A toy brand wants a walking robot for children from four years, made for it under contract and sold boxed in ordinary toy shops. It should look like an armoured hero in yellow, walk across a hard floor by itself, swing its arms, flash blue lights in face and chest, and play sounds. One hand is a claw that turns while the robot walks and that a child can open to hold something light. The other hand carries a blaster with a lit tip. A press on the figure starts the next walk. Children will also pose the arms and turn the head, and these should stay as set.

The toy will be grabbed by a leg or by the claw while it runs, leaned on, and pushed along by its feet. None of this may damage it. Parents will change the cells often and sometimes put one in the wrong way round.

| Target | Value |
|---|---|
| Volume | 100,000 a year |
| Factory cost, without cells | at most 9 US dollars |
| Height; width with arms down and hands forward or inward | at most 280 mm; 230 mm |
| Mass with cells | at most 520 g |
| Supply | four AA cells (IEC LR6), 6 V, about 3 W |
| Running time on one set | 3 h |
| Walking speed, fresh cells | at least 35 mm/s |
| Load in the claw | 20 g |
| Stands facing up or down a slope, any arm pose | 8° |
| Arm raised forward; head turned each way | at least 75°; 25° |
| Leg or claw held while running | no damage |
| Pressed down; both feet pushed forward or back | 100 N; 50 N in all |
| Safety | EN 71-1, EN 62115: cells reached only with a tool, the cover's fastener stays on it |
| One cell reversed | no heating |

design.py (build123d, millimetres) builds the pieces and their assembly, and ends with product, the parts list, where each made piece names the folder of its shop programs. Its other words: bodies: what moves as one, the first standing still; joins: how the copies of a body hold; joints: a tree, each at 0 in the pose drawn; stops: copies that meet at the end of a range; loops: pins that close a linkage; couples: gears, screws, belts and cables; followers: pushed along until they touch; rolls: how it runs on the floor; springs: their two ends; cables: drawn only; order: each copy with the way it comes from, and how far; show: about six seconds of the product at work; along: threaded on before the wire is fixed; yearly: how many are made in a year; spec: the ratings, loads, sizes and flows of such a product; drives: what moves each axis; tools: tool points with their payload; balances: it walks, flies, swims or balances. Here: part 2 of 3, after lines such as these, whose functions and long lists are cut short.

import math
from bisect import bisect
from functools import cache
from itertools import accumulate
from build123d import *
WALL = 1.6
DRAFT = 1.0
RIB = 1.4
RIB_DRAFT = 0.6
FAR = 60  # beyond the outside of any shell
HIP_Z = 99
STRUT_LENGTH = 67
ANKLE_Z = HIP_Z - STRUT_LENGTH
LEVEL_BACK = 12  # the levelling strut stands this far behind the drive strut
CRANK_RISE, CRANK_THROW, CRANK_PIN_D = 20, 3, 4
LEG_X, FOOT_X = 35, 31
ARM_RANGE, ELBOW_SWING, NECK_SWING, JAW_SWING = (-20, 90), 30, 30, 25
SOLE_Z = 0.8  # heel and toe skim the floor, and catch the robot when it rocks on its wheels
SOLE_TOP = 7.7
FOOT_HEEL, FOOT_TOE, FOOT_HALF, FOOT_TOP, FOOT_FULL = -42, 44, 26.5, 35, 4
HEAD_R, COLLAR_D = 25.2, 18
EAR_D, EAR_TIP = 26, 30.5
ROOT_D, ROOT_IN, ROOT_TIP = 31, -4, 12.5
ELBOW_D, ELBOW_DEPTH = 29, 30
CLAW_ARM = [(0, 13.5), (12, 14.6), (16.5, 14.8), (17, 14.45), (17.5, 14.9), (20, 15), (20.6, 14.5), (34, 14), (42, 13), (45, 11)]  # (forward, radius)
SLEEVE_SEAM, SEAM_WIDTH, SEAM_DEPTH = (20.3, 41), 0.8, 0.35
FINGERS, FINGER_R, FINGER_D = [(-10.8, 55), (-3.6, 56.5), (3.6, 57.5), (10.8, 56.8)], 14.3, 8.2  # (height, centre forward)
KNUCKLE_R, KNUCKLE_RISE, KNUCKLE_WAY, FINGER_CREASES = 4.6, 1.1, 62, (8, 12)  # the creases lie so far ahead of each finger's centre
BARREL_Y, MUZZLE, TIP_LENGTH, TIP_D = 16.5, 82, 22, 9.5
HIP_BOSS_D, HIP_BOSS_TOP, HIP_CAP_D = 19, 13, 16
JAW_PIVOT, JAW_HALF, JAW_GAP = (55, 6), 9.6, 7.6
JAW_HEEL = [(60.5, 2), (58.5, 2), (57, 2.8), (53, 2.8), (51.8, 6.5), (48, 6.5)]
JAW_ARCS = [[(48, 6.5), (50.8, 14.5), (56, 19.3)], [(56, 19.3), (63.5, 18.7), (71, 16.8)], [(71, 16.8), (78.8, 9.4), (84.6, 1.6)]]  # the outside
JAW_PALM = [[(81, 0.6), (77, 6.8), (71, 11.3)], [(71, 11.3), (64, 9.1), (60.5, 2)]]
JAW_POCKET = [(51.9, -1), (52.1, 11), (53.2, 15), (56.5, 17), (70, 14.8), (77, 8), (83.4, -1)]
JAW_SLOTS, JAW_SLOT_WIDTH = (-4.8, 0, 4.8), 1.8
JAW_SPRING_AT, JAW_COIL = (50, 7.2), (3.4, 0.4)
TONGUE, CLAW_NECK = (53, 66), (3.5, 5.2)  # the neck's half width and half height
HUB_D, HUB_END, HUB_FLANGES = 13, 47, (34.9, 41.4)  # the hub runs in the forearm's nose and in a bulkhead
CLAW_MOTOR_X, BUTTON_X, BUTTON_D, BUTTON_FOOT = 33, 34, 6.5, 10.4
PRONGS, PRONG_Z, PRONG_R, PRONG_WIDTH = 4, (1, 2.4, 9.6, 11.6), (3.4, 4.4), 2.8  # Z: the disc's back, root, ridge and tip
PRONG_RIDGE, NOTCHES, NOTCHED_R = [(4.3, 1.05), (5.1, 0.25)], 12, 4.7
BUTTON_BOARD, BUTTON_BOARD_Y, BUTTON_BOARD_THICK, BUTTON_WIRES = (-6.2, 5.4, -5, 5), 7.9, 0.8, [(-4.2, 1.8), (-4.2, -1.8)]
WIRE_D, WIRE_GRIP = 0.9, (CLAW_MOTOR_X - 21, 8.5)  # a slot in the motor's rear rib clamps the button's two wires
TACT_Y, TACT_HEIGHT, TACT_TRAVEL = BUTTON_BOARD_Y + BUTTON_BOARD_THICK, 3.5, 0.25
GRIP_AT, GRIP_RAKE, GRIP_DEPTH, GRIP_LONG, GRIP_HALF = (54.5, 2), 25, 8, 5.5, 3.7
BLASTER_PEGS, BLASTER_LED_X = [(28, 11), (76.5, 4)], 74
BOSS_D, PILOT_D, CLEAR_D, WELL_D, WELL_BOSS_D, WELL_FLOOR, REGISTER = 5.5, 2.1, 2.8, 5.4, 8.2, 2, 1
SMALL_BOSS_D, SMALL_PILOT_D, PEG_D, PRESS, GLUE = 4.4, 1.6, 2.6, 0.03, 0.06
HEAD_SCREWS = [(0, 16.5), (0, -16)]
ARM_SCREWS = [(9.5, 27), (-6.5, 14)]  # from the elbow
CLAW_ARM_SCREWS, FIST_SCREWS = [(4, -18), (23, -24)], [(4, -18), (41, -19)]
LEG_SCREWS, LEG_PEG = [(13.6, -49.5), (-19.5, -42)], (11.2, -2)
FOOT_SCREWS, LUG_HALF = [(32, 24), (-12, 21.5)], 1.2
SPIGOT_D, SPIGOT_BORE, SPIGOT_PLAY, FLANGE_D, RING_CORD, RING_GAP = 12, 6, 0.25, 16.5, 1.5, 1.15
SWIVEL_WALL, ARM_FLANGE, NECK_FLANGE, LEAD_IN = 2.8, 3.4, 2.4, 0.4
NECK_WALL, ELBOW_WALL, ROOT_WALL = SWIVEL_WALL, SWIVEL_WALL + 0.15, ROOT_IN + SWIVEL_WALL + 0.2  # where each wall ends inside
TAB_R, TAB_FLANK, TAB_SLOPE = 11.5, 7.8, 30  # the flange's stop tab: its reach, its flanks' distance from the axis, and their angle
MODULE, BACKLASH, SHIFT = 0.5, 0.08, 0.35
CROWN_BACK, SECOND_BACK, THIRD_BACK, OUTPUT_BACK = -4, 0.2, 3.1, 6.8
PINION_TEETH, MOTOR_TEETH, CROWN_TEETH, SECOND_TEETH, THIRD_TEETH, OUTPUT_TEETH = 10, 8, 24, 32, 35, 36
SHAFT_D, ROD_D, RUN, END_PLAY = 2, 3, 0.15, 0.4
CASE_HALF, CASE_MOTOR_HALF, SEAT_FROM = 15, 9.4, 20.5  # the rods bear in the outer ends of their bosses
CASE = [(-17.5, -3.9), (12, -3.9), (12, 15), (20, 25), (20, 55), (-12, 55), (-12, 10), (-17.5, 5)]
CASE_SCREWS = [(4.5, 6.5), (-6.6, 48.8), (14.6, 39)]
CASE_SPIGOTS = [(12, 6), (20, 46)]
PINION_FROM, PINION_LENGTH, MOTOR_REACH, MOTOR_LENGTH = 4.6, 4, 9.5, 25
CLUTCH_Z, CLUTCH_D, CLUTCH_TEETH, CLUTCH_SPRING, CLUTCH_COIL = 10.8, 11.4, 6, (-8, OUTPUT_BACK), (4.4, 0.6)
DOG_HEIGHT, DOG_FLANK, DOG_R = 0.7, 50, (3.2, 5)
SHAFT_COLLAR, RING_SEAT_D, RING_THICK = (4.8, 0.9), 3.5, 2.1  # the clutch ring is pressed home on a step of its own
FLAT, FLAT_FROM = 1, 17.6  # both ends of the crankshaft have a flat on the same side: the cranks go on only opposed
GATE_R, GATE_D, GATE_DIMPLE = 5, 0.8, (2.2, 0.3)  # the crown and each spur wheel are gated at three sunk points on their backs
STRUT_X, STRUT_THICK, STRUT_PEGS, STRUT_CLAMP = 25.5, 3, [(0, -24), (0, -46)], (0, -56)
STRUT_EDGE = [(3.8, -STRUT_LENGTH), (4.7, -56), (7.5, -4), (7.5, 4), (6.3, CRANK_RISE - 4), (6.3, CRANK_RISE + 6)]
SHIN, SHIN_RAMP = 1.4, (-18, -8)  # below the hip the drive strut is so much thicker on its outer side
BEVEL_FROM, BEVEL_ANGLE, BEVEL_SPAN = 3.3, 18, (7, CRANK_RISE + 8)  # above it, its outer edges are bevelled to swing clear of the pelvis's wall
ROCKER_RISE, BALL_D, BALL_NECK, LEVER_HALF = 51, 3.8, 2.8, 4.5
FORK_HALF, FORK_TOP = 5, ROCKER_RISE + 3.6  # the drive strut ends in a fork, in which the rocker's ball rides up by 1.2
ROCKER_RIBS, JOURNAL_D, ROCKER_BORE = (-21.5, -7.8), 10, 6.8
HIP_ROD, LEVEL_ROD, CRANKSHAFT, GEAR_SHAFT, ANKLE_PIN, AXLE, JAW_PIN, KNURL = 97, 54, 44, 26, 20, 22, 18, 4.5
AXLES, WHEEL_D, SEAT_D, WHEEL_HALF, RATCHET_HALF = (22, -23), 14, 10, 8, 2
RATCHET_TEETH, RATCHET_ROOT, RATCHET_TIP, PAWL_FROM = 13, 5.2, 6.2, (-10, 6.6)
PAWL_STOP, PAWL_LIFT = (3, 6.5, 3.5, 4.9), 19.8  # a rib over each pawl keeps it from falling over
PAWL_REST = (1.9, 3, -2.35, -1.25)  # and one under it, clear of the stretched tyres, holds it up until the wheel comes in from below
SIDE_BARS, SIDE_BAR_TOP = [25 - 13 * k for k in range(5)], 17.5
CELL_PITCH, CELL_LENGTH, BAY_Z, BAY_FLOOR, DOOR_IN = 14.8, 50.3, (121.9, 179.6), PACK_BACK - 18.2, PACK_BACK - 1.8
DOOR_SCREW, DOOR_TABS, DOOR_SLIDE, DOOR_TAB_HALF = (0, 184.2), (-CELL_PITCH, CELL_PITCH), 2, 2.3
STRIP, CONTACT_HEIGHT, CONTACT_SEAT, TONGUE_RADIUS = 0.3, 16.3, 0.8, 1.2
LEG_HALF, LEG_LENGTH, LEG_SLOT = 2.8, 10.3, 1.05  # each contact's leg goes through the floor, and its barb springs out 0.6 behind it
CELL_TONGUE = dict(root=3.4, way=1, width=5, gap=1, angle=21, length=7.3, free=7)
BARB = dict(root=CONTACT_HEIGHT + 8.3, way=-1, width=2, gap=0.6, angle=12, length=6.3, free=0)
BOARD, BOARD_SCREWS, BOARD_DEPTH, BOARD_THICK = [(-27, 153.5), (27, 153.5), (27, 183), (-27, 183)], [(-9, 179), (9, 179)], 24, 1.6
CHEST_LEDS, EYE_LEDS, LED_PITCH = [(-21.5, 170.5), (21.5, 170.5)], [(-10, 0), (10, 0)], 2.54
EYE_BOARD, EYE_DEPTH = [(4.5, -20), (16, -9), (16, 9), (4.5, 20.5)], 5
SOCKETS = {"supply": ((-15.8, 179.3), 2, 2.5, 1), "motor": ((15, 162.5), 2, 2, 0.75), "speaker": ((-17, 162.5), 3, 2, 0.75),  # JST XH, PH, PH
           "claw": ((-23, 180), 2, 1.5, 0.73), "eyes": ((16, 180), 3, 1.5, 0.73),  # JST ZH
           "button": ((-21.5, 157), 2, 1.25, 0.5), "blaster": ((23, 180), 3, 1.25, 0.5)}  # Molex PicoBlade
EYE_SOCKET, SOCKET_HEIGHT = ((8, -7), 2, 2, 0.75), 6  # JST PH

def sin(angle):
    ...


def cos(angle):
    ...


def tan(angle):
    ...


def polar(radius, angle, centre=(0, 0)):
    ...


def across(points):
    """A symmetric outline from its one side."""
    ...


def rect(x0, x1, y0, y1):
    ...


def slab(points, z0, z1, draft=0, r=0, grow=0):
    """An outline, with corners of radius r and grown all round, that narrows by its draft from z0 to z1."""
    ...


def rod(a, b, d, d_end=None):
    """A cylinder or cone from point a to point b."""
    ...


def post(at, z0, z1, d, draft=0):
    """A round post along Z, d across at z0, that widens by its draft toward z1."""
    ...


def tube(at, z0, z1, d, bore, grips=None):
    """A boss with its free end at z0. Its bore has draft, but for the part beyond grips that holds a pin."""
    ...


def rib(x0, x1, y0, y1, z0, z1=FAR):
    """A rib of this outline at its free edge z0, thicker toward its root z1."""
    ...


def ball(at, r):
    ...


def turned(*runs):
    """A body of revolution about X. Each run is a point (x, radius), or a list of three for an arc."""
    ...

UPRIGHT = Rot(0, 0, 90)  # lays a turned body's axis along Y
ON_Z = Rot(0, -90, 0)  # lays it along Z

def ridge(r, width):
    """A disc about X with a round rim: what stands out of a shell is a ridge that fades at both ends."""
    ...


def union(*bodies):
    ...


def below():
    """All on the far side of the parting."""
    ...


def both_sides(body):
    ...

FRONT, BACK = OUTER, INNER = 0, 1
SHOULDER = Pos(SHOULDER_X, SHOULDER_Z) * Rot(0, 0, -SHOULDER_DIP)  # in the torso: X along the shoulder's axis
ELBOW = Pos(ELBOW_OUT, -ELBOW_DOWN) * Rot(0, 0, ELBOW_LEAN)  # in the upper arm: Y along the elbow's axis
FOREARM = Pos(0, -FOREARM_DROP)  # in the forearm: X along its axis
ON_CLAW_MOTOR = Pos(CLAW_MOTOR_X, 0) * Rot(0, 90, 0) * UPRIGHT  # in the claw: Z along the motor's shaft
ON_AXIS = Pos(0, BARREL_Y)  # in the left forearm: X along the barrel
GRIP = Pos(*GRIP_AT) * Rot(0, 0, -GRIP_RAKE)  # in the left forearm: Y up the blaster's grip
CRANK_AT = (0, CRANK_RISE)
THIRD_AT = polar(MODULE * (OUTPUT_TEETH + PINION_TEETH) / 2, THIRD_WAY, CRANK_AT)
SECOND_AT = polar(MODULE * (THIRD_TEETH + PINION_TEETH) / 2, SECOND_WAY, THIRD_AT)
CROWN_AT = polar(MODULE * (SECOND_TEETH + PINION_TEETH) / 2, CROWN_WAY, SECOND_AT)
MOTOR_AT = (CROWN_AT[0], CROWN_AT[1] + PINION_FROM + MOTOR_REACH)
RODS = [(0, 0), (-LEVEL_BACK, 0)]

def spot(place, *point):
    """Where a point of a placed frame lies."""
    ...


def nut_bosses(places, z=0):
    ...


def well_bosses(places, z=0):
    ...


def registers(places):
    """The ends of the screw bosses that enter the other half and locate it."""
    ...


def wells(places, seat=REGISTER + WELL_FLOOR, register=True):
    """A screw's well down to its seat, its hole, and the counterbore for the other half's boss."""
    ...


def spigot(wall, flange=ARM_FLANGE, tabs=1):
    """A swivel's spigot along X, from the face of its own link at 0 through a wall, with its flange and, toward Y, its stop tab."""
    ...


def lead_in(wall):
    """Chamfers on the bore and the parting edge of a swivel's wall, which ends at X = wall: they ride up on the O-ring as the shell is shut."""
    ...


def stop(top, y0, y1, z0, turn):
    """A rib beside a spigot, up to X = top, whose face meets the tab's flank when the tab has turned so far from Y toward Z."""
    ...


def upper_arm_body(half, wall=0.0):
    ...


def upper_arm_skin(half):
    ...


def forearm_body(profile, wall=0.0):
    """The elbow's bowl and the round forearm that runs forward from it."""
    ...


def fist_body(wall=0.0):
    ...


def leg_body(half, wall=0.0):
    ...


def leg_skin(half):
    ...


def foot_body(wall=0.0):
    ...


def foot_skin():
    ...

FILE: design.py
def make_ear():
    r = EAR_D / 2
    seat = lambda radius: (math.sqrt((HEAD_R + 0.03) ** 2 - radius ** 2), radius)
    with BuildPart() as part:
        add(turned([seat(r - 2.2), seat(r - 1), seat(r)], (23.4, r - 0.1), [(23.6, r - 0.7), (EAR_TIP - 2.1, r * 0.57), (EAR_TIP, 1)], (EAR_TIP, 0),
                   (EAR_TIP - WALL, 0), [(EAR_TIP - WALL, 1), (EAR_TIP - 3.4, r * 0.5), (23.2, r - 2.3)]))
        add(rod((HEAD_R - 2.5, 0, 0), (EAR_TIP - 1, 0, 0), 3.6))
    return part.part


# Arms


def arm_screws():
    return [spot(ELBOW, *at)[:2] for at in ARM_SCREWS]


def upper_arm_notches():
    return [rod((ROOT_IN - 1, 0, 0), (ROOT_WALL + 1, 0, 0), SPIGOT_D + SPIGOT_PLAY), ELBOW * rod((0, -1, 0), (0, ELBOW_WALL + 1, 0), SPIGOT_D + SPIGOT_PLAY)]


def upper_arm_lead_ins():
    return [lead_in(ROOT_WALL), ELBOW * UPRIGHT * lead_in(ELBOW_WALL)]


@cache
def upper_arm(half):
    top = RING_GAP + ARM_FLANGE
    walls = [rib(ROOT_IN - 1, ROOT_WALL, -ROOT_D / 2, ROOT_D / 2, 0, 20), ELBOW * rib(-ELBOW_D / 2, ELBOW_D / 2, -1, ELBOW_WALL, 0, 20)]
    if half == FRONT:  # the rocker's tab meets this rib when the arm is raised
        stops = [Pos(ROOT_WALL, 0) * stop(top, -5.5, -2.2, 7.9, ARM_RANGE[1])]
    else:  # and this one when it hangs back; the forearm's tab swings between the other two
        stops = [Pos(ROOT_WALL, 0) * stop(top, 7.2, 10, 0, -ARM_RANGE[0])]
        stops += [ELBOW * s for s in both_sides(rib(TAB_FLANK + 0.03, ELBOW_D / 2, 0, ELBOW_WALL + top, 6.4, 20))]
    with BuildPart() as room:
        add(upper_arm_body(half, WALL))
        add(walls + stops, mode=Mode.SUBTRACT)
        add((nut_bosses if half == FRONT else well_bosses)(arm_screws()), mode=Mode.SUBTRACT)
    with BuildPart() as part:
        add(upper_arm_skin(half))
        add(room.part, mode=Mode.SUBTRACT)
        add(below(), mode=Mode.SUBTRACT)
        add(upper_arm_notches(), mode=Mode.SUBTRACT)
        add(upper_arm_lead_ins(), mode=Mode.SUBTRACT)
        if half == FRONT:
            add(registers(arm_screws()))
        else:
            add(wells(arm_screws()), mode=Mode.SUBTRACT)
    return part.part


def other_hand(piece):
    with BuildPart() as part:
        add(piece)
        mirror(about=Plane.XY, mode=Mode.REPLACE)
    return part.part


def make_left_arm_front():
    return upper_arm(FRONT)


def make_left_arm_back():
    return other_hand(upper_arm(BACK))


def make_right_arm_front():
    return other_hand(upper_arm(FRONT))


def make_right_arm_back():
    return upper_arm(BACK)


def elbow_bore():
    return rod((0, -SWIVEL_WALL - 1.5, 0), (0, 9, 0), SPIGOT_BORE)


def forearm(body, inside, notches, screws, half, grooves, raised=()):
    with BuildPart() as room:
        add(body(WALL))
        add(rib(-ELBOW_D / 2, 11, -SWIVEL_WALL, 1, 0, 20), mode=Mode.SUBTRACT)
        add([*inside, *(nut_bosses if half == OUTER else well_bosses)(screws)], mode=Mode.SUBTRACT)
    with BuildPart() as part:
        add(body())
        for detail in raised:
            add(detail)
        for groove in grooves:
            add(groove, mode=Mode.SUBTRACT)
        add(UPRIGHT * turned((-1, 0), (-1, FLANGE_D / 2), (0, FLANGE_D / 2), (0.2, 0)))
        add(UPRIGHT * spigot(ELBOW_WALL))
        add(room.part, mode=Mode.SUBTRACT)
        add(below(), mode=Mode.SUBTRACT)
        add(notches, mode=Mode.SUBTRACT)
        if half == OUTER:
            add(registers(screws))
        else:
            add(wells(screws), mode=Mode.SUBTRACT)
    return part.part


def claw_arm_notches():
    return [elbow_bore(), FOREARM * rod((42, 0, 0), (48, 0, 0), HUB_D + SPIGOT_PLAY), FOREARM * rod((BUTTON_X, 10, 0), (BUTTON_X, 18, 0), BUTTON_D + 0.5)]


def claw_arm(half):
    """The right forearm: ribs cradle an N20 gearmotor (12 x 10 x 24) and hold the button's board over it; a bulkhead carries the claw's hub."""
    x, (rear, front, _, wide) = CLAW_MOTOR_X, BUTTON_BOARD
    rear, front, lip = BUTTON_X + rear, BUTTON_X + front, TACT_Y + 1.1
    motor = slab(rect(x - 24.15, x + 0.1, -5.1, 5.1), -1, 6.05, RIB_DRAFT)
    board = slab(rect(rear - 0.1, front + 0.1, BUTTON_BOARD_Y - 0.07, TACT_Y + 0.12), -1, wide + 0.05, RIB_DRAFT)
    grip = Pos(*WIRE_GRIP) * slab(rect(-1, RIB + 1, -WIRE_D / 2, WIRE_D / 2), -1, WIRE_D)
    clear = [motor, board, grip, rod((x - 1, 0, 0), (x + 3, 0, 0), HUB_D + SPIGOT_PLAY), slab(rect(rear - 2, rear + 2, 4, TACT_Y - 0.4), -1, 2.8)]
    ribs = [rib(at, at + RIB, *span, 0, 16) for at, span in ((WIRE_GRIP[0], (-7.5, WIRE_GRIP[1] + 1.9)), (x - 3.4, (-7.5, 1.5)), (x + 0.12, (-16, BUTTON_BOARD_Y - 0.02)),
                                                           (rear + 0.6 - RIB, (3, lip)), (front - 0.6, (HUB_D / 2 + 0.4, lip)))]
    ribs.append(rib(x - 25.6, x - 20.5, 2.3, 2.3 + RIB, 3.5, 16))
    seam = (FOREARM * slab(rect(*SLEEVE_SEAM, -SEAM_WIDTH / 2, SEAM_WIDTH / 2), 5, FAR)).cut(claw_arm_body(SEAM_DEPTH))
    return forearm(claw_arm_body, [FOREARM * r.cut(*clear) for r in ribs], claw_arm_notches(), CLAW_ARM_SCREWS, half, [seam])


def claw_arm_body(wall=0.0):
    return forearm_body(CLAW_ARM, wall)


def make_right_forearm_outer():
    return claw_arm(OUTER)


def make_right_forearm_inner():
    return other_hand(claw_arm(INNER))


def fist_notches():
    return [elbow_bore(), GRIP * slab(rect(-GRIP_LONG - GLUE, GRIP_LONG + GLUE, -5.4, 6), -1, GRIP_HALF + 0.04, RIB_DRAFT)]


def fist(half):
    """The left forearm: its top wall and three crossed ribs make a socket for the blaster's grip."""
    socket = [rib(-GRIP_LONG - 8, GRIP_LONG + 1.8, 1 - GRIP_DEPTH, 1 - GRIP_DEPTH + RIB, 0, 18),
              *[rib(x - RIB / 2, x + RIB / 2, -GRIP_DEPTH - 1.6, 2, GRIP_HALF - 1.2, 18) for x in (-1, GRIP_LONG - 1)]]
    grip = slab(rect(-GRIP_LONG, GRIP_LONG, -GRIP_DEPTH, 9), -1, GRIP_HALF + 0.03, RIB_DRAFT, grow=0.03)
    fingers, out = [FOREARM * Pos(x, y) for y, x in FINGERS], FINGER_R + KNUCKLE_RISE - KNUCKLE_R
    core = UPRIGHT * ridge(FINGER_R - SEAM_DEPTH, FINGER_D - 2.3 * SEAM_DEPTH)
    creases = [at * slab(rect(x, x + SEAM_WIDTH, -2.4, 2.4), 2, FAR).cut(core) for at in fingers for x in FINGER_CREASES if half == INNER]
    knuckles = [at * ball((out * cos(KNUCKLE_WAY), 0, out * sin(KNUCKLE_WAY)), KNUCKLE_R) for at in fingers if half == OUTER]
    return forearm(fist_body, [GRIP * r.cut(grip) for r in socket], fist_notches(), FIST_SCREWS, half, creases, knuckles)


def make_left_forearm_inner():
    return fist(INNER)


def make_left_forearm_outer():
    return other_hand(fist(OUTER))


def blaster_room():
    """The wires' way up the grip and along the barrel, the seat of a 3 mm LED, and the groove for the tip's flange."""
    x = BLASTER_LED_X
    bore = turned((32, 0), (32.2, 3), (x - 1.5, 3.6), (x - 1.4, 1.7), (x - 0.05, 1.7), (x - 0.05, 2), (x + 1.05, 2), (x + 1.05, 1.55), (x + 2.4, 1.55), (x + 2.5, 3.6),
                  (MUZZLE - 3, 3.6), (MUZZLE - 3, 5.1), (MUZZLE - 1.6, 5.1), (MUZZLE - 1.6, 4.1), (MUZZLE + 1, 4.1), (MUZZLE + 1, 0))
    return union(ON_AXIS * bore, GRIP * slab(rect(2 - GRIP_LONG, GRIP_LONG - 2, -GRIP_DEPTH - 1, 15), -1, GRIP_HALF - 2))


@cache
def blaster():
    rings = [p for x in (71, 74, 77) for p in ((x, 6), (x + 0.6, 6.9), (x + 1.8, 6.9), (x + 2.4, 6))]
    with BuildPart() as part:
        add(ON_AXIS * turned((30, 0), (30.2, 4.6), (40, 4.8), (40.4, 5.6), (51, 5.6), (51.4, 6.3), (61, 6.3), (61.4, 5.6), (70, 5.6), *rings, (80, 6.7), (MUZZLE, 6.3), (MUZZLE + 0.1, 0)))
        add(slab([(42, 9), (49, 8), (50.5, 3.6), (69, 3.6), (70, 12), (70, 22), (66, 24), (42, 24)], -1, 4, DRAFT))  # receiver
        add(slab([(24.5, 6.5), (27, 6.5), (40, 13), (40, 20.5), (24.5, 21.5)], -1, 2.4, DRAFT))  # stock
        add(slab(rect(24, 26, 6, 22), -1, 3.8, DRAFT))
        add(slab(rect(33, 41, 19, 26), -1, 3, DRAFT, 0.8))  # rear sight
        add(slab([(45, 23), (67, 23), (67, 27), (63, 30.5), (47, 32)], -1, 2.2, r=0.8).cut(slab([(49, 25.2), (63, 25.2), (61, 28), (50, 29)], -2, 3)))  # carrying handle
        add(Pos(0, BARREL_Y + 9.3) * turned((69, 0), (69.2, 2.2), (74, 2.2), (74.3, 3), (78, 3), (78.3, 2.1), (79.5, 1.8), (79.7, 0)))  # front sight
        add(slab(rect(71, 77.5, 21, 25), -1, 1.4))
        add(Pos(76.5, 0) * UPRIGHT * turned((-3, 0), (-2.7, 2.4), (-1.5, 3.5), (0, 3.5), (0.4, 3), (0.8, 3.5), (1.8, 3.5), (2.2, 3.1), (8, 3.1), (8.3, 3.6), (13, 3.6), (13, 0)))  # fore grip
        add([Pos(x, 8.6, 0) * turned((-0.9, 0), (-0.6, 4.9), (0.6, 4.9), (0.9, 0)) & slab(rect(0, 99, 5.5, 12), -1, 9) for x in (58, 61, 64)])  # coils
        add([post((x, 22), 0, 4.6, 1.4) for x in (44.5, 48)] + [post((x, 5.5), 0, 4.5, 1.3) for x in (52.5, 55, 67)])  # rivets
        add([post((x, 23.8), 0, 3.5, 1.4) for x in (35, 39)] + [post((28, y), 0, 2.9, 1.3) for y in (11.5, 19)])
        add(slab([(25.5, 7), (27, 7), (37, 12), (37, 13.2), (25.5, 8)], 0, 3.1))  # the stock's brace
        add(ON_AXIS * slab(rect(73, 75.6, -2.6, 2.6), 4.4, 8, r=0.8), mode=Mode.SUBTRACT)  # the muzzle's port
        add(GRIP * slab(rect(-GRIP_LONG, GRIP_LONG, -GRIP_DEPTH, 7), -1, GRIP_HALF, RIB_DRAFT))
        add(below(), mode=Mode.SUBTRACT)
        add(blaster_room(), mode=Mode.SUBTRACT)
    return part.part


def make_blaster_inner():
    with BuildPart() as part:
        add(blaster())
        add([post(at, -1.3, 0.5, 2) for at in BLASTER_PEGS])
    return part.part


def make_blaster_outer():
    with BuildPart() as part:
        add(blaster())
        add([post(at, -1, 1.45, 2 + GLUE) for at in BLASTER_PEGS], mode=Mode.SUBTRACT)
        mirror(about=Plane.XY, mode=Mode.REPLACE)
    return part.part


def tip_bore(start=-4):
    return turned((start, 0), (start, 2.5 + (TIP_LENGTH - 3 - start) * tan(DRAFT)), (TIP_LENGTH - 3, 2.5), (TIP_LENGTH - 1.8, 0))


def make_blaster_tip():
    r, end = TIP_D / 2, TIP_LENGTH
    with BuildPart() as part:
        add(turned((-2.9, 0), (-2.9, 5), (-1.7, 5), (-1.7, 4), (3, 4), (3.3, 4.3), (4.3, 4.3), (4.6, 4), (8, 4), (9.5, r), (11, r), (11.2, r - 0.2), [(end - 3, r - 0.1), (end - 0.9, r - 1.2), (end, r - 3)], (end, 0)))
        add(tip_bore(), mode=Mode.SUBTRACT)
    return part.part


def make_claw_carrier():
    (x, y), (wide, high), r = JAW_PIVOT, CLAW_NECK, HUB_D / 2
    rear, flanges = CLAW_MOTOR_X + 0.5, [p for at in HUB_FLANGES for p in ((at, r), (at, r + 1), (at + 1.3, r + 1), (at + 1.3, r))]
    with BuildPart() as part:
        add(slab(rect(*TONGUE, -2.1, 2.1), 0, JAW_HALF - 0.2, RIB_DRAFT, 1))
        add(slab(rect(x - 2.4, x + 1, -y, y), 0, JAW_GAP - 0.6, RIB_DRAFT))
        add(slab(rect(HUB_END - 1, x, -wide, wide), 0, high, RIB_DRAFT))
        add([post((x, way * y), 0, JAW_GAP - 0.2, 5.2, -RIB_DRAFT) for way in (1, -1)])
        mirror(about=Plane.XY)
        add(turned((rear, 0), (rear, r - 0.3), (rear + 0.3, r), *flanges, (HUB_END - 0.4, r), (HUB_END, r - 0.4), (HUB_END + 0.2, 0)))
        add(carrier_bore(), mode=Mode.SUBTRACT)
        add([post((x, way * y), -10, 10, SHAFT_D - PRESS) for way in (1, -1)], mode=Mode.SUBTRACT)
        add([post((x, way * y), 2.8 * end, 10 * end, SHAFT_D + 0.03, RIB_DRAFT) for way in (1, -1) for end in (1, -1)], mode=Mode.SUBTRACT)
    return part.part


def prong_ridge(z0, z1, grow=0.0):
    side = [(r + grow, half + grow / 2) for r, half in PRONG_RIDGE]
    return slab([*side, *[(r, -half) for r, half in reversed(side)]], z0, z1)


def carrier_bore(start=0):
    """The clutch's cup, with a cone that leads the prongs into its notches, and the neck's core."""
    mouth, cone, floor = PRONG_RIDGE[-1][0] + 0.2, PRONG_Z[2] - 0.3, PRONG_Z[3] + 0.8
    with BuildPart() as part:
        add(ON_Z * turned((start, 0), (start, mouth + (cone - start) * tan(RIB_DRAFT)), (cone - 1, mouth), (cone, NOTCHED_R), (floor, NOTCHED_R - 0.04), (floor, 0)))
        with PolarLocations(0, NOTCHES):
            add(prong_ridge(cone - 1.2, floor - 0.3, 0.02))
        add(slab(rect(-1.6, 1.6, -3.1, 3.1), floor - 1, JAW_PIVOT[0] - 1 - CLAW_MOTOR_X, DRAFT, 1.2))
    return ON_CLAW_MOTOR * part.part


def prong_cone(start):
    """The prongs' outside, which splays by its draft."""
    return post((0, 0), start, PRONG_Z[3], 2 * (PRONG_R[1] + (start - PRONG_Z[0]) * tan(RIB_DRAFT)), RIB_DRAFT)


def make_claw_clutch():
    """It is pressed on the N20's shaft, 3 across and 2.5 over the flat, up to the flat's end."""
    back, root, ridge_from, tip = PRONG_Z
    with BuildPart() as part:
        add(post((0, 0), back - 1, root, 2 * PRONG_R[1] + 1))
        with PolarLocations(0, PRONGS):
            add(slab(rect(2, 6, -PRONG_WIDTH / 2 - 0.1, PRONG_WIDTH / 2 + 0.1), root, tip + 1, RIB_DRAFT))
        add(prong_cone(back), mode=Mode.INTERSECT)
        add(post((0, 0), root, tip + 1, 2 * PRONG_R[0], RIB_DRAFT), mode=Mode.SUBTRACT)
        with PolarLocations(0, PRONGS):
            add(prong_ridge(ridge_from, tip))
        add(post((0, 0), root, 7.5, 4.9, -RIB_DRAFT))
        add(post((0, 0), 0, tip, 3 - PRESS).cut(slab(rect(-2, 2, 1, 2), 1.5, tip)), mode=Mode.SUBTRACT)
        add(rod((0, 0, back), (0, 0, back + 0.4), 3.5, 2.7), mode=Mode.SUBTRACT)
    return part.part


def wedge(half):
    """What lies between two faces that close in by their draft toward the jaw's outside."""
    with BuildPart() as part:
        with BuildSketch(Plane.YZ):
            Polygon((-2, -half), (25, -half + 27 * tan(RIB_DRAFT)), (25, half - 27 * tan(RIB_DRAFT)), (-2, half), align=None)
        extrude(amount=100)
    return part.part


def jaw_opening():
    """All that lies on the gripping side of a jaw's edge."""
    heel, tip = JAW_HEEL[-1], JAW_PALM[0][0]
    with BuildPart() as part:
        with BuildSketch():
            with BuildLine():
                for arc in JAW_PALM:
                    ThreePointArc(*arc)
                Polyline(*JAW_HEEL, (0, heel[1]), (0, -1), (tip[0], -1), tip)
            make_face()
        extrude(amount=FAR, both=True)
    return part.part


def make_jaw():
    tip, shut = JAW_ARCS[-1][-1], JAW_PALM[0][0][1]
    with BuildPart() as part:
        with BuildSketch():
            with BuildLine():
                for arc in JAW_ARCS:
                    ThreePointArc(*arc)
                Polyline(tip, (tip[0], shut), (JAW_HEEL[-1][0] + 1, shut), JAW_HEEL[-1])
            make_face()
        extrude(amount=12, both=True)
        add(jaw_opening(), mode=Mode.SUBTRACT)
        add(wedge(JAW_HALF), mode=Mode.INTERSECT)
        add(slab(JAW_POCKET, -12, 12) & wedge(JAW_GAP + 0.1), mode=Mode.SUBTRACT)
        for z in JAW_SLOTS:
            low, high = z - JAW_SLOT_WIDTH / 2, z + JAW_SLOT_WIDTH / 2
            add(slab([(72.3, 14.3), (78.1, 8.7), (83.3, 1.3), (83.5, 9), (72.2, 20)], low, high), mode=Mode.SUBTRACT)
            add(slab(rect(58, 68.5, 12, 22), low, high), mode=Mode.SUBTRACT)
        x, z = JAW_SPRING_AT
        add([rod((x, JAW_HEEL[-1][1] + 0.5, way * z), (x, JAW_HEEL[-1][1] - 1.5, way * z), 2.2, 1.9) for way in (1, -1)])  # pips for the springs
        add(post(JAW_PIVOT, -12, 12, SHAFT_D + RUN), mode=Mode.SUBTRACT)
    return part.part


def make_button():
    """It stands loose on the switch's stem, and its flange keeps it in."""
    r, foot, stem = BUTTON_D / 2, BUTTON_FOOT, TACT_Y + TACT_HEIGHT
    with BuildPart() as part:
        add(turned((foot, 1.3), (foot, r + 0.9), (foot + 1, r + 0.9), (foot + 1, r), [(17.5, r - 0.1), (18.2, r - 0.4), (18.5, r - 1.1)], (18.5, 0),
                   (16.5, 0), (16.5, 0.55), (stem, 0.6), (stem, 1.05), (foot + 0.3, 1.07)))
    return part.part


# Legs and feet


def leg_window():
    return slab([(8, -21), (8, 5), (-6, 5), (-16.3, -3), (-16.3, -24), (-5, -24)], -1, 25, DRAFT, 1.5)

@cache
def leg(half):
    face = STRUT_X + STRUT_THICK / 2 - LEG_X
    guide = (-LEVEL_BACK, -9)
    shin = face + SHIN
    spine = union(rib(-0.55, 0.55, STRUT_CLAMP[1], -2.5, shin + 0.6, 24),
                  [rib(x - 2.6, x + 2.6, y - 1.4, y + 1.4, shin, 24) for x, y in (*STRUT_PEGS, STRUT_CLAMP)])  # carries the strut
    with BuildPart() as room:
        add(leg_body(half, WALL))
        if half == OUTER:
            add([*well_bosses(LEG_SCREWS), post((0, 0), 0, FAR, 7, DRAFT), post((0, 0), 4.5, FAR, 9.4, DRAFT)], mode=Mode.SUBTRACT)
            add([spine, *[post(at, 0, FAR, 3.6, DRAFT) for at in (guide, LEG_PEG)]], mode=Mode.SUBTRACT)
        else:
            add([*nut_bosses(LEG_SCREWS), tube(LEG_PEG, 0, FAR, 5, PEG_D + RUN)], mode=Mode.SUBTRACT)
            add(Pos(*STRUT_CLAMP) * rib(-3.5, 3.5, -RIB / 2, RIB / 2, STRUT_THICK - face + 0.05, 24), mode=Mode.SUBTRACT)  # backs the strut over the ankle
    with BuildPart() as part:
        add(leg_skin(half))
        add(room.part, mode=Mode.SUBTRACT)
        add(below(), mode=Mode.SUBTRACT)
        if half == OUTER:
            add([post((0, 0), 0, face, 7, -DRAFT), post(guide, 0, face + 0.3, 3.6, -DRAFT), post(LEG_PEG, 0, -2.8, PEG_D)])
            add(spine & below())
            add([post(at, shin, face - STRUT_THICK + 0.1, PEG_D, -RIB_DRAFT) for at in STRUT_PEGS])
            add([*wells(LEG_SCREWS), post((0, 0), 7, -12, ROD_D + RUN, RIB_DRAFT), post((0, 0), 6, 20, 6.4, RIB_DRAFT)], mode=Mode.SUBTRACT)
        else:
            add(leg_window(), mode=Mode.SUBTRACT)
            add(registers(LEG_SCREWS))
    return part.part


def make_right_leg_outer():
    return leg(OUTER)


def make_right_leg_inner():
    return other_hand(leg(INNER))


def make_left_leg_outer():
    return other_hand(leg(OUTER))


def make_left_leg_inner():
    return leg(INNER)


def make_hip_cap():
    """It is pressed home on the hip rod's knurled end, which leaves the leg its end play."""
    r, z, bore, end = HIP_CAP_D / 2, HIP_BOSS_TOP + END_PLAY, (ROD_D - PRESS) / 2, HIP_ROD / 2 - LEG_X
    with BuildPart() as part:
        add(ON_Z * turned((6 + END_PLAY, bore + 0.3), (6 + END_PLAY, 2.9), (z, 3), (z, r), [(z + 0.9, r), (z + 1.8, r * 0.75), (z + 2.2, 4.2)], (z + 1.6, 3.8), (z + 1.6, 3.4),
                          (z + 2.3, 3.1), (z + 2.7, 1.4), (z + 2.7, 0), (end, 0), (end, bore), (6.8, bore)))
    return part.part


def foot_notch():
    return slab(rect(-LEVEL_BACK - 4.6, 5.2, ANKLE_Z - 4, 45), -3, FOOT_X - STRUT_X + STRUT_THICK / 2 + 0.25, DRAFT)


@cache
def foot(half):
    ankles = [(x, ANKLE_Z) for x, _ in RODS]
    pawls = [(x + PAWL_FROM[0], WHEEL_D / 2 + PAWL_FROM[1]) for x in AXLES]
    strut, top = FOOT_X - STRUT_X, WHEEL_D / 2 + SHAFT_D / 2
    with BuildPart() as room:
        add(foot_body(WALL))
        add((nut_bosses if half == OUTER else well_bosses)(FOOT_SCREWS, LUG_HALF), mode=Mode.SUBTRACT)
        add([tube(at, RATCHET_HALF + 0.2, FAR, 5, PEG_D + RUN) for at in pawls], mode=Mode.SUBTRACT)
        add([Pos(*at) * rib(*stop_at, 0, 30) for at in pawls for stop_at in (PAWL_STOP, PAWL_REST)], mode=Mode.SUBTRACT)
        add([tube(at, 0 if half == OUTER else strut + STRUT_THICK / 2 + 0.25, FAR, 4.8, SHAFT_D) for at in ankles], mode=Mode.SUBTRACT)
        add([rib(x - 1.1, x + 1.1, top + 0.08, top + 3.5, WHEEL_HALF + 0.4, 30) for x in AXLES], mode=Mode.SUBTRACT)  # the axles bear on these
    with BuildPart() as part:
        add(foot_skin())
        add(room.part, mode=Mode.SUBTRACT)
        add(below(), mode=Mode.SUBTRACT)
        if half == OUTER:
            add([post(at, 0, STRUT_THICK / 2 + more + 0.2 - strut, 4.8, -RIB_DRAFT) for at, more in zip(ankles, (SHIN, 0))])
        else:
            add([foot_notch(), *wells(FOOT_SCREWS, LUG_HALF + WELL_FLOOR, False)], mode=Mode.SUBTRACT)
        add([post(at, ANKLE_PIN / 2 + 0.2, -9, SHAFT_D + 0.05, RIB_DRAFT) for at in ankles], mode=Mode.SUBTRACT)  # the two halves shut the ankle pins in
    return part.part


def make_right_foot_outer():
    return foot(OUTER)


def make_right_foot_inner():
    return other_hand(foot(INNER))


def make_left_foot_outer():
    return other_hand(foot(OUTER))


def make_left_foot_inner():
    return foot(INNER)


def footprint(*levels):
    """A body of the foot's outline through levels (height, how far inside it)."""
    mid, long = (FOOT_TOE + FOOT_HEEL) / 2, (FOOT_TOE - FOOT_HEEL) / 2
    unit = [[math.copysign(abs(v) ** (2 / FOOT_FULL), v) for v in (math.sin(2 * math.pi * t), math.cos(2 * math.pi * t))] for t in (k / 40 - 0.021 * math.sin(k * math.pi / 5) for k in range(40))]
    with BuildPart() as part:
        for z, inside in levels:
            with BuildSketch(Plane.XY.offset(z)):
                with BuildLine():
                    Spline(*[(mid + (long - inside) * u, (FOOT_HALF - inside) * v) for u, v in unit], periodic=True)
                make_face()
        loft(ruled=True)
    return part.part


def sole_cores():
    """The holes for the foot's screws, across the lugs."""
    return [rod((x, -LUG_HALF - 0.6, z), (x, FAR, z), CLEAR_D) for x, z in FOOT_SCREWS]


def make_sole():
    mid, long, floor = (FOOT_TOE + FOOT_HEEL) / 2, (FOOT_TOE - FOOT_HEEL) / 2, SOLE_Z + WALL
    with BuildPart() as bars:
        for x in SIDE_BARS:
            y = FOOT_HALF * (1 - abs((x - mid) / long) ** FOOT_FULL) ** (1 / FOOT_FULL)
            for z, half, out in ((2.4, 1.2, 0.2), (3.4, 2.1, 1.2), (SOLE_TOP, 2.3, 1.7), (SIDE_BAR_TOP - 1.2, 2, 1.55), (SIDE_BAR_TOP, 1.1, 1.3)):
                with BuildSketch(Plane.XY.offset(z)):
                    Polygon(*rect(x - half, x + half, y - 1.4, y + out), align=None)
            loft(ruled=True)
        mirror(about=Plane.XZ)
        add(footprint((SOLE_TOP, -0.2), (SIDE_BAR_TOP + 1, -0.32)), mode=Mode.SUBTRACT)
    with BuildPart() as part:
        add(footprint((SOLE_Z, 1.6), (SOLE_Z + 1, 0.6), (SOLE_TOP, 0)))
        add(bars.part)
        add(footprint((floor, WALL + 0.6), (SOLE_TOP + 1, WALL)), mode=Mode.SUBTRACT)
        for x in AXLES:  # wheel wells and saddles
            add([rib(x - 3, x + 3, *sorted((way * (WHEEL_HALF + 0.3), way * (WHEEL_HALF + 2.6))), SOLE_TOP - 0.1, floor - 0.5) for way in (1, -1)])
            add([rib(x - 3, x + 3, *sorted((way * (WHEEL_HALF + 2), way * (WHEEL_HALF + 5.6))), floor + 2, floor - 0.5) for way in (1, -1)])
            add(slab(rect(x - 6.4, x + 6.4, -WHEEL_HALF - 0.2, WHEEL_HALF + 0.2), 0, floor + 0.5), mode=Mode.SUBTRACT)
            with BuildSketch(Plane.XZ):
                with Locations((x, WHEEL_D / 2 + 2)):
                    SlotCenterToCenter(4, SHAFT_D + RUN, rotation=90)
            extrude(amount=WHEEL_HALF + 6, both=True, mode=Mode.SUBTRACT)
        for x, z in FOOT_SCREWS:  # lugs
            add(rib(x - 3, x + 3, 0.03 - LUG_HALF, LUG_HALF - 0.03, z + 3, floor - 0.5))
        add(sole_cores(), mode=Mode.SUBTRACT)
    return part.part




def teeth(count, shift):
    """The outline of an involute gear of 20 degrees, with a tooth on +X."""
    pitch = MODULE * count / 2
    base, tip, root = pitch * cos(20), pitch + MODULE * (1 + min(shift, 0.25)), pitch - MODULE * (1.25 - shift)
    involute = lambda r: math.degrees(math.tan(a := math.acos(base / r)) - a)
    half = lambda r: math.degrees((MODULE * (math.pi / 2 + 2 * shift * tan(20)) - BACKLASH / 2) / (2 * pitch)) + involute(pitch) - involute(max(r, base))
    radii = [max(base, root), (max(base, root) + tip) / 2, tip]
    with BuildSketch() as sketch:
        with BuildLine():
            for at in (360 * k / count for k in range(count)):
                for way in (-1, 1):
                    ThreePointArc(*[polar(r, at + way * half(r)) for r in radii])
                    if root < base:
                        Line(polar(root, at + way * half(root)), polar(base, at + way * half(base)))
                Line(polar(tip, at - half(tip)), polar(tip, at + half(tip)))
                Line(polar(root, at + half(root)), polar(root, at + 360 / count - half(root)))
        make_face()
    return sketch.sketch


def gear(count, shift, z0, z1):
    with BuildPart() as part:
        with BuildSketch(Plane.XY.offset(z0)):
            add(teeth(count, shift))
        extrude(amount=z1 - z0)
    return part.part


def gates(z, r=GATE_R):
    return [(*polar(r, 120 * k), z) for k in range(3)]


def dimples(back):
    """The stub of each gate stands in a dimple, under the wheel's back."""
    d, deep = GATE_DIMPLE
    return [rod(at, (*at[:2], back + deep), d, d - 2 * deep).cut(post(at[:2], back + 0.05, back + 1, GATE_D)) for at in gates(back)]


def make_motor_pinion():
    with BuildPart() as part:
        add(gear(MOTOR_TEETH, 0.2, MOTOR_REACH - PINION_LENGTH, MOTOR_REACH))
        add(post((0, 0), 0, 12, 1.95), mode=Mode.SUBTRACT)
    return part.part


def make_crown_gear():
    tip, root = -1.65, -2.75
    with BuildPart() as tooth:
        for r, crest, foot in ((5.7, 0.12, 0.42), (6.9, 0.06, 0.56)):
            with BuildSketch(Plane.YZ.offset(r)):
                Polygon((-foot, root - 0.1), (foot, root - 0.1), (crest, tip), (-crest, tip), align=None)
        loft()
    with BuildPart() as part:
        add(post((0, 0), CROWN_BACK, root, 14.2))
        with PolarLocations(0, CROWN_TEETH):
            add(tooth.part)
        add(gear(PINION_TEETH, SHIFT, root, 2.8))
        add([post((0, 0), -5, 5, SHAFT_D + RUN), *dimples(CROWN_BACK)], mode=Mode.SUBTRACT)
    return part.part


def make_second_gear():
    with BuildPart() as part:
        add(gear(SECOND_TEETH, -SHIFT, SECOND_BACK, 2.6))
        add(gear(PINION_TEETH, SHIFT, 2.6, 6))
        add([post((0, 0), 0, 7, SHAFT_D + RUN), *dimples(SECOND_BACK)], mode=Mode.SUBTRACT)
    return part.part


def make_third_gear():
    with BuildPart() as part:
        add(gear(THIRD_TEETH, -SHIFT, THIRD_BACK, 5.7))
        add(gear(PINION_TEETH, SHIFT, 5.7, CLUTCH_Z + 0.1))
        add([post((0, 0), 0, 12, SHAFT_D + RUN), *dimples(THIRD_BACK)], mode=Mode.SUBTRACT)
    return part.part


def dogs(grow):
    """The slip clutch's ramps, on the output gear's face."""
    foot, top = 1.4 + 2 * grow, CLUTCH_Z + DOG_HEIGHT + grow
    crest = foot - (DOG_HEIGHT + 0.2) * tan(DOG_FLANK)
    with BuildPart() as dog:
        with BuildSketch(Plane.YZ.offset(DOG_R[0] - grow)):
            Polygon((-foot, CLUTCH_Z - 0.2), (foot, CLUTCH_Z - 0.2), (crest, top), (-crest, top), align=None)
        extrude(amount=DOG_R[1] - DOG_R[0] + 30 * grow)
    return [Rot(0, 0, 360 * k / CLUTCH_TEETH) * dog.part for k in range(CLUTCH_TEETH)]


def make_output_gear():
    with BuildPart() as part:
        add(gear(OUTPUT_TEETH, -SHIFT, OUTPUT_BACK, CLUTCH_Z))
        add(dogs(0))
        with BuildSketch(Plane.XY.offset(OUTPUT_BACK)):  # cored between hub, rim and the gates' spokes
            Circle(GATE_R + 2)
            Circle(GATE_R - 2, mode=Mode.SUBTRACT)
            with PolarLocations(GATE_R, 3):
                Rectangle(5, 2.8, mode=Mode.SUBTRACT)
        extrude(amount=1.8, mode=Mode.SUBTRACT)
        add([post((0, 0), 0, 12, ROD_D + RUN), *dimples(OUTPUT_BACK)], mode=Mode.SUBTRACT)
        add(post((0, 0), CLUTCH_Z - SHAFT_COLLAR[1] - 0.15, 12, SHAFT_COLLAR[0] + 0.4), mode=Mode.SUBTRACT)
    return part.part


def mouth(z, d):
    """The lead-in of a bore that runs up from z."""
    return rod((0, 0, z - 0.1), (0, 0, z + 0.4), d + 0.8, d - 0.2)


def make_clutch_ring():
    with BuildPart() as part:
        add(post((0, 0), CLUTCH_Z, CLUTCH_Z + RING_THICK, CLUTCH_D))
        add(post((0, 0), CLUTCH_Z, CASE_HALF - WALL - 0.1, 6))
        add([*dogs(0.03), post((0, 0), 0, 15, RING_SEAT_D - PRESS)], mode=Mode.SUBTRACT)
        add(mouth(CLUTCH_Z, RING_SEAT_D), mode=Mode.SUBTRACT)
    return part.part


def flat(start):
    return slab(rect(FLAT, ROD_D, -ROD_D, ROD_D), start, CRANKSHAFT)


def make_crank():
    face = STRUT_X - STRUT_THICK / 2 - 0.3
    with BuildPart() as part:
        add(post((0, 0), CASE_HALF + 2 + END_PLAY, face - 1, 6.4, RIB_DRAFT))
        add(post((0, 0), face - 2.5, face, 12))
        add(post((0, CRANK_THROW), face, face + STRUT_THICK + 0.3, CRANK_PIN_D, -RIB_DRAFT))
        add(post((0, 0), 0, CRANKSHAFT / 2, ROD_D - PRESS).cut(flat(FLAT_FROM + 0.4)), mode=Mode.SUBTRACT)
        add(mouth(CASE_HALF + 2 + END_PLAY, ROD_D), mode=Mode.SUBTRACT)
        add(post((0, CRANK_THROW), face + 0.3, face + 5, 1.6, RIB_DRAFT), mode=Mode.SUBTRACT)
    return part.part


def steel_rod(length, d=ROD_D):
    r, end = d / 2, length / 2
    with BuildPart() as part:
        add(ON_Z * turned((-end, 0), (-end, r - 0.3), (0.3 - end, r), (end - 0.3, r), (end, r - 0.3), (end, 0)))
    return part.part


def crankshaft_profile():
    """As headed: (along, radius)."""
    r, end, (collar, thick), seat = ROD_D / 2, CRANKSHAFT / 2, SHAFT_COLLAR, CASE_HALF - WALL - 0.2
    return [(-end, 0), (-end, r - 0.3), (0.3 - end, r), (CLUTCH_Z - thick, r), (CLUTCH_Z - thick, collar / 2), (CLUTCH_Z, collar / 2), (CLUTCH_Z, RING_SEAT_D / 2),
            (seat - 0.4, RING_SEAT_D / 2), (seat, r), (end - 0.3, r), (end, r - 0.3), (end, 0)]


def make_crankshaft():  # knurled under the cranks and the clutch ring
    with BuildPart() as part:
        add(ON_Z * turned(*crankshaft_profile()))
        add([flat(FLAT_FROM), flat(FLAT_FROM).mirror(Plane.XY)], mode=Mode.SUBTRACT)
    return part.part


def make_hip_rod():  # knurled under the hip caps
    return steel_rod(HIP_ROD)


def make_level_rod():  # knurled in the gearbox's right half
    return steel_rod(LEVEL_ROD)


def make_axle():  # knurled in the wheel
    return steel_rod(AXLE, SHAFT_D)


def make_jaw_pin():  # knurled in the carrier
    return steel_rod(JAW_PIN, SHAFT_D)


def case_body(wall=0.0):
    x, y = MOTOR_AT
    return union(slab(CASE, -1 - wall, CASE_HALF - wall, RIB_DRAFT, 4 - wall, -wall),
                 slab(rect(x - 12.2, x + 12.2, 48, y + MOTOR_LENGTH + WALL + 0.15), -0.5 - wall, CASE_MOTOR_HALF - wall, RIB_DRAFT, 2.5 - wall, -wall))


def motor_can(grow=0.0):
    """The 130 motor's can along Z: 20 across, 15 over the flats."""
    return post((0, 0), -MOTOR_LENGTH - grow, grow, 20 + 2 * grow) & slab(rect(-11, 11, -7.5 - grow, 7.5 + grow), -30, 1)


MOTOR = Pos(*MOTOR_AT) * Rot(90, 0, 0)  # in the gearbox: its shaft points down


def case_notches():
    x, y = MOTOR_AT
    return [MOTOR * post((0, 0), -MOTOR_LENGTH - 4, -MOTOR_LENGTH + 1, 10.2), slab(rect(x - 9, x + 9, y + MOTOR_LENGTH - 1, y + MOTOR_LENGTH + 4), -1, 2.5)]


def case_half(ends, bosses, seats):
    """ends: how far from the parting the bosses of the third, second and crown shafts and of the crankshaft stop. seats: the bores for hip rod and level rod."""
    x, y = MOTOR_AT
    nose, can = MOTOR * post((0, 0), -1, 3, 6.25), MOTOR * motor_can(0.05)
    cradle = [rib(x - 13, x + 13, y + at, y + at + RIB, 0, 16).cut(seat) for at, seat in ((-RIB - 0.1, nose), (5, can), (19, can))]
    journals = [tube(at, z, 20, 4.4, SHAFT_D + 0.08, max(CASE_HALF - 4.4, z + 0.3)) for at, z in zip((THIRD_AT, SECOND_AT, CROWN_AT), ends)]
    with BuildPart() as room:
        add(case_body(WALL))
        add(journals, mode=Mode.SUBTRACT)
        add([post(CRANK_AT, ends[3], 20, 7, RIB_DRAFT), *cradle, *bosses], mode=Mode.SUBTRACT)
    with BuildPart() as part:
        add(case_body())
        add([post(at, STRUT_X - STRUT_THICK / 2 - 0.2, CASE_HALF - 1, 6.2, RIB_DRAFT) for at in RODS])
        add(post(CRANK_AT, CASE_HALF - 1, CASE_HALF + 2, 7))
        add([rod((f - 1, at, 0), (f + 4, at, 0), 5) for f, at in CASE_SPIGOTS])
        add(below(), mode=Mode.SUBTRACT)
        add(room.part, mode=Mode.SUBTRACT)
        if ends[0] < 0:
            add(journals[0] & below())
        add([*case_notches(), post(CRANK_AT, 1, 20, ROD_D + RUN), post(CRANK_AT, CASE_HALF - 1, 1, ROD_D + RUN + 0.04, RIB_DRAFT)], mode=Mode.SUBTRACT)
        for at, d in zip(RODS, seats):
            add([post(at, 10, 30, d), post(at, SEAT_FROM, 10, d + 0.06, RIB_DRAFT)], mode=Mode.SUBTRACT)
    return part.part


def make_gearbox_right():
    with BuildPart() as part:
        add(case_half((CLUTCH_Z + 0.3, 6.2, 3, CASE_HALF - WALL), nut_bosses(CASE_SCREWS), (ROD_D + RUN, ROD_D - PRESS)))
        add(registers(CASE_SCREWS))
    return part.part


def make_gearbox_left():
    with BuildPart() as part:
        add(case_half((0.2 - THIRD_BACK, 0, 4.2, 0.5 - CLUTCH_SPRING[0]), well_bosses(CASE_SCREWS), (ROD_D + RUN, ROD_D + RUN)))
        add(wells(CASE_SCREWS), mode=Mode.SUBTRACT)
        mirror(about=Plane.XY, mode=Mode.REPLACE)
    return part.part


def make_drive_strut():
    """Wide at the hip, which takes the moment of both legs pushed one way, and thick toward the ankle, which takes knocks from the side."""
    face, eye, (low, high) = STRUT_THICK / 2, STRUT_EDGE[0][0], SHIN_RAMP
    with BuildPart() as part:
        add(slab(across([*STRUT_EDGE, (FORK_HALF, ROCKER_RISE - 8), (FORK_HALF, FORK_TOP - 1), (FORK_HALF - 1, FORK_TOP)]), -face, face + SHIN, RIB_DRAFT))
        add(post((0, -STRUT_LENGTH), -face, face + SHIN, 2 * eye + 0.1, -RIB_DRAFT))
        with BuildSketch(Plane.YZ):
            Polygon((low, face + SHIN), (high, face), (FAR, face), (FAR, FAR), (low, FAR), align=None)
        extrude(amount=10, both=True, mode=Mode.SUBTRACT)
        with BuildSketch(Plane.XZ.offset(-BEVEL_SPAN[1])):
            Polygon((BEVEL_FROM, face), polar(10, -BEVEL_ANGLE, (BEVEL_FROM, face)), (BEVEL_FROM + 10, face), align=None)
            mirror(about=Plane.YZ)
        extrude(amount=BEVEL_SPAN[1] - BEVEL_SPAN[0], mode=Mode.SUBTRACT)
        with BuildSketch():
            with Locations((0, -STRUT_LENGTH)):
                Circle((SHAFT_D + RUN) / 2)
            Circle((ROD_D + RUN) / 2)
            with Locations(*STRUT_PEGS):
                Circle((PEG_D + GLUE) / 2)
            with Locations((0, CRANK_RISE)):
                SlotCenterToCenter(2 * CRANK_THROW + 0.6, CRANK_PIN_D + 0.2, rotation=90)
            with Locations((0, FORK_TOP)):
                SlotCenterToCenter(2 * (FORK_TOP - ROCKER_RISE + 0.8), BALL_D + 0.2, rotation=90)
                RegularPolygon(BALL_D / 2 + 0.9, 4)  # the fork's lead-in
        extrude(amount=STRUT_THICK + SHIN, both=True, mode=Mode.SUBTRACT)
    return part.part


def make_level_strut():
    with BuildPart() as part:
        with BuildSketch():
            with Locations((0, -STRUT_LENGTH / 2)):
                Rectangle(5, STRUT_LENGTH)
            for y, r, pin in ((0, 3.4, ROD_D), (-STRUT_LENGTH, 3.2, SHAFT_D)):
                with Locations((0, y)):
                    Circle(r)
                    Circle((pin + RUN) / 2, mode=Mode.SUBTRACT)
        extrude(amount=STRUT_THICK / 2, both=True)
    return part.part


def rocker_bore(start=-30):
    return rod((start, 0, 0), (5, 0, 0), ROCKER_BORE + 0.02 * (5 - start), ROCKER_BORE)


def make_rocker():
    """A hollow shaft on the shoulder's axis, and a lever whose ball runs in the drive strut's fork."""
    inner, outer = ROCKER_RIBS
    z, collar, r = HIP_Z + ROCKER_RISE, ROOT_IN + 0.15, JOURNAL_D / 2
    lever = slab([(STRUT_X + 3, z - 2.5), (STRUT_X + 6.2, z - 2.5), (STRUT_X + 6.2, z + 7.5), (57.5, 185), (55.2, 187.3), (STRUT_X + 3, z + 8.8)], 0, LEVER_HALF, RIB_DRAFT, 1)
    with BuildPart() as part:
        add(turned((inner - 2.5, 0), (inner - 2.5, r - 0.3), (inner - 2.2, r), (outer - 2.6, r), (outer - 2.6, r + 2), (outer - 1.1, r + 2), (outer - 1.1, r),
                   (outer + 1.1, r), (outer + 1.1, FLANGE_D / 2 - 0.3), (collar, FLANGE_D / 2 - 0.3), (collar, 0)))
        add(Pos(collar, 0) * spigot(ROOT_WALL - collar))
        with Locations(SHOULDER.inverse()):
            add([lever, lever.mirror(Plane.XY)])
            add(rod((STRUT_X, z, 0), (STRUT_X + 4, z, 0), BALL_NECK - 0.3, BALL_NECK + 0.5))
            add(ball((STRUT_X, z, 0), BALL_D / 2))
        add(rocker_bore(), mode=Mode.SUBTRACT)
    return part.part


def make_wheel():
    step = 360 / RATCHET_TEETH
    with BuildPart() as part:
        add(post((0, 0), 0, WHEEL_HALF, SEAT_D + 0.1, -RIB_DRAFT))
        add(ON_Z * turned((0.9, 2.3), (WHEEL_HALF + 1, 2.15), (WHEEL_HALF + 1, 3.8), (0.9, 3.6)), mode=Mode.SUBTRACT)
        mirror(about=Plane.XY)
        add(slab([polar(r, 100 + k * step + turn) for k in range(RATCHET_TEETH) for r, turn in ((RATCHET_ROOT, 0), (RATCHET_TIP, step - 4), (RATCHET_TIP, step - 0.5))], -RATCHET_HALF, RATCHET_HALF).cut(post((0, 0), -3, 3, 8)))
        add(post((0, 0), -9, 9, SHAFT_D - PRESS), mode=Mode.SUBTRACT)
    return part.part


def make_tyre():
    r, seat, half = WHEEL_D / 2, SEAT_D / 2 - 0.2, (WHEEL_HALF - RATCHET_HALF) / 2 - 0.2
    with BuildPart() as part:
        add(ON_Z * turned((-half, seat), (-half, r - 0.6), (0.6 - half, r), (half - 0.6, r), (half, r - 0.6), (half, seat)))
    return part.part


def make_pawl():
    x, y = polar(RATCHET_ROOT + 0.25, 104)
    x, y = x - PAWL_FROM[0], y - PAWL_FROM[1]
    with BuildPart() as part:
        add(slab([(0, -1), (x - 4, y + 0.9), (x - 0.3, y), (x, y + 0.05), (x - 0.3, y + 1.6), (x - 2.5, y + 2.8), (0, 1.8)], -1.4, 1.4))
        add(post((0, 0), -RATCHET_HALF, RATCHET_HALF, 4))
        add(post((0, 0), -RATCHET_HALF - 3, RATCHET_HALF + 3, PEG_D))
    return part.part


def coil(d, wire, length):
    with BuildPart() as part:
        add(post((0, 0), 0, length, d))
        add(post((0, 0), 0, length, d - 2 * wire), mode=Mode.SUBTRACT)
    return part.part


def make_clutch_spring():
    return coil(*CLUTCH_COIL, CLUTCH_SPRING[1] - CLUTCH_SPRING[0])


def make_jaw_spring():
    return coil(*JAW_COIL, 2 * JAW_HEEL[-1][1])




def bend_length(tongue):
    return math.radians(tongue["angle"]) * (TONGUE_RADIUS + 0.4 * STRIP)


def tongue_slot(tongue, y):
    """The U that frees a lanced tongue."""
    root, tip, half, gap = -0.6, bend_length(tongue) + tongue["length"], tongue["width"] / 2, tongue["gap"]
    outline = [(root, -half - gap), (tip + gap, -half - gap), (tip + gap, half + gap), (root, half + gap), (root, half), (tip, half), (tip, -half), (root, -half)]
    return [(tongue["root"] + tongue["way"] * u, y + tongue["way"] * v) for u, v in outline]


def bent_tongue(tongue):
    """From its root at the origin, along X."""
    centre, angle = (0, STRIP + TONGUE_RADIUS), tongue["angle"]
    with BuildPart() as part:
        with BuildSketch(Plane.XZ):
            with BuildLine():
                ends = []
                for r in (TONGUE_RADIUS, TONGUE_RADIUS + STRIP):
                    CenterArc(centre, r, -90, angle)
                    ends.append((polar(r, -90, centre), polar(r, angle - 90, centre), polar(tongue["length"], angle, polar(r, angle - 90, centre))))
                Line(ends[0][0], ends[1][0])
                Polyline(ends[0][1], ends[0][2], ends[1][2], ends[1][1])
            make_face()
        extrude(amount=tongue["width"] / 2, both=True)
    return part.part


def contact(outline, tongues):
    """A plate with tongues that spring against the cells, and a barb on its leg."""
    with BuildPart() as part:
        add(slab(outline, 0, STRIP))
        for tongue, y in tongues:
            at, half = Pos(tongue["root"], y) * Rot(0, 0, 90 - 90 * tongue["way"]), tongue["width"] / 2 + 0.3
            add([slab(tongue_slot(tongue, y), -1, 1), at * slab(rect(0, bend_length(tongue) + tongue["length"] + 0.3, -half, half), -1, 1)], mode=Mode.SUBTRACT)
            add(at * bent_tongue(tongue))
    return part.part


def contact_outline(half, leg):
    return [(x, way * y) for way in (-1, 1) for x, y in [(0, half), (CONTACT_HEIGHT, half), (CONTACT_HEIGHT, LEG_HALF), (CONTACT_HEIGHT + leg, LEG_HALF)][::-way]]


BRIDGE, BRIDGE_TONGUES = contact_outline(CELL_PITCH - 0.8, LEG_LENGTH), [(CELL_TONGUE, -CELL_PITCH / 2), (CELL_TONGUE, CELL_PITCH / 2), (BARB, 0)]
TERMINAL, TERMINAL_TONGUES = contact_outline(CELL_PITCH / 2 - 0.8, LEG_LENGTH + 2), [(CELL_TONGUE, 0), (BARB, 0)]
TAB_NOTCH = rect(-1, WALL + 0.2, -DOOR_TAB_HALF - 0.4, DOOR_TAB_HALF + 0.4)
TERMINAL_EYE = (CONTACT_HEIGHT + LEG_LENGTH + 0.4, 0)


def make_bridge_contact():
    with BuildPart() as part:
        add(contact(BRIDGE, BRIDGE_TONGUES))
        add(slab(TAB_NOTCH, -1, 1), mode=Mode.SUBTRACT)
    return part.part


def make_end_contact():
    with BuildPart() as part:
        add(contact(TERMINAL, TERMINAL_TONGUES))
        add(post(TERMINAL_EYE, -1, 1, 1.4), mode=Mode.SUBTRACT)
    return part.part


def poles(at, count, pitch):
    """A row of holes; a pair of wires takes the first and the last."""
    return [(at[0] + (k - (count - 1) / 2) * pitch, at[1]) for k in range(count)]


def circuit_board(outline, screws, hole, leds, sockets):
    with BuildPart() as part:
        add(slab(outline, 0, BOARD_THICK))
        add([post(at, -1, 3, hole) for at in screws], mode=Mode.SUBTRACT)
        add([post(pole, -1, 3, 0.9) for at in leds for pole in poles(at, 2, LED_PITCH)], mode=Mode.SUBTRACT)
        add([post(pole, -1, 3, drill) for *row, drill in sockets for pole in poles(*row)], mode=Mode.SUBTRACT)
    return part.part


def make_main_board():
    return circuit_board(BOARD, BOARD_SCREWS, 2.2, CHEST_LEDS, SOCKETS.values())


def make_eye_board():
    return circuit_board(across(EYE_BOARD), HEAD_SCREWS, CLEAR_D, EYE_LEDS, [EYE_SOCKET])


def make_button_board():
    with BuildPart() as part:
        add(slab(rect(*BUTTON_BOARD), 0, BUTTON_BOARD_THICK))
        add([post(at, -1, 3, 0.6) for at in BUTTON_WIRES], mode=Mode.SUBTRACT)
    return part.part


# Bought parts


def tapping_screw(d, length):
    with BuildPart() as part:
        add(ON_Z * turned((-length, 0), (-length, 0.1 * d), (0.8 * d - length, d / 2), (0, d / 2), (0, 0.95 * d), (0.48 * d, 0.95 * d), (0.83 * d, 0.64 * d), (0.83 * d, 0)))
        add([Rot(0, 0, a) * slab(rect(-0.5 * d, 0.5 * d, -0.1 * d, 0.1 * d), 0.45 * d, d) for a in (0, 90)], mode=Mode.SUBTRACT)
    return part.part
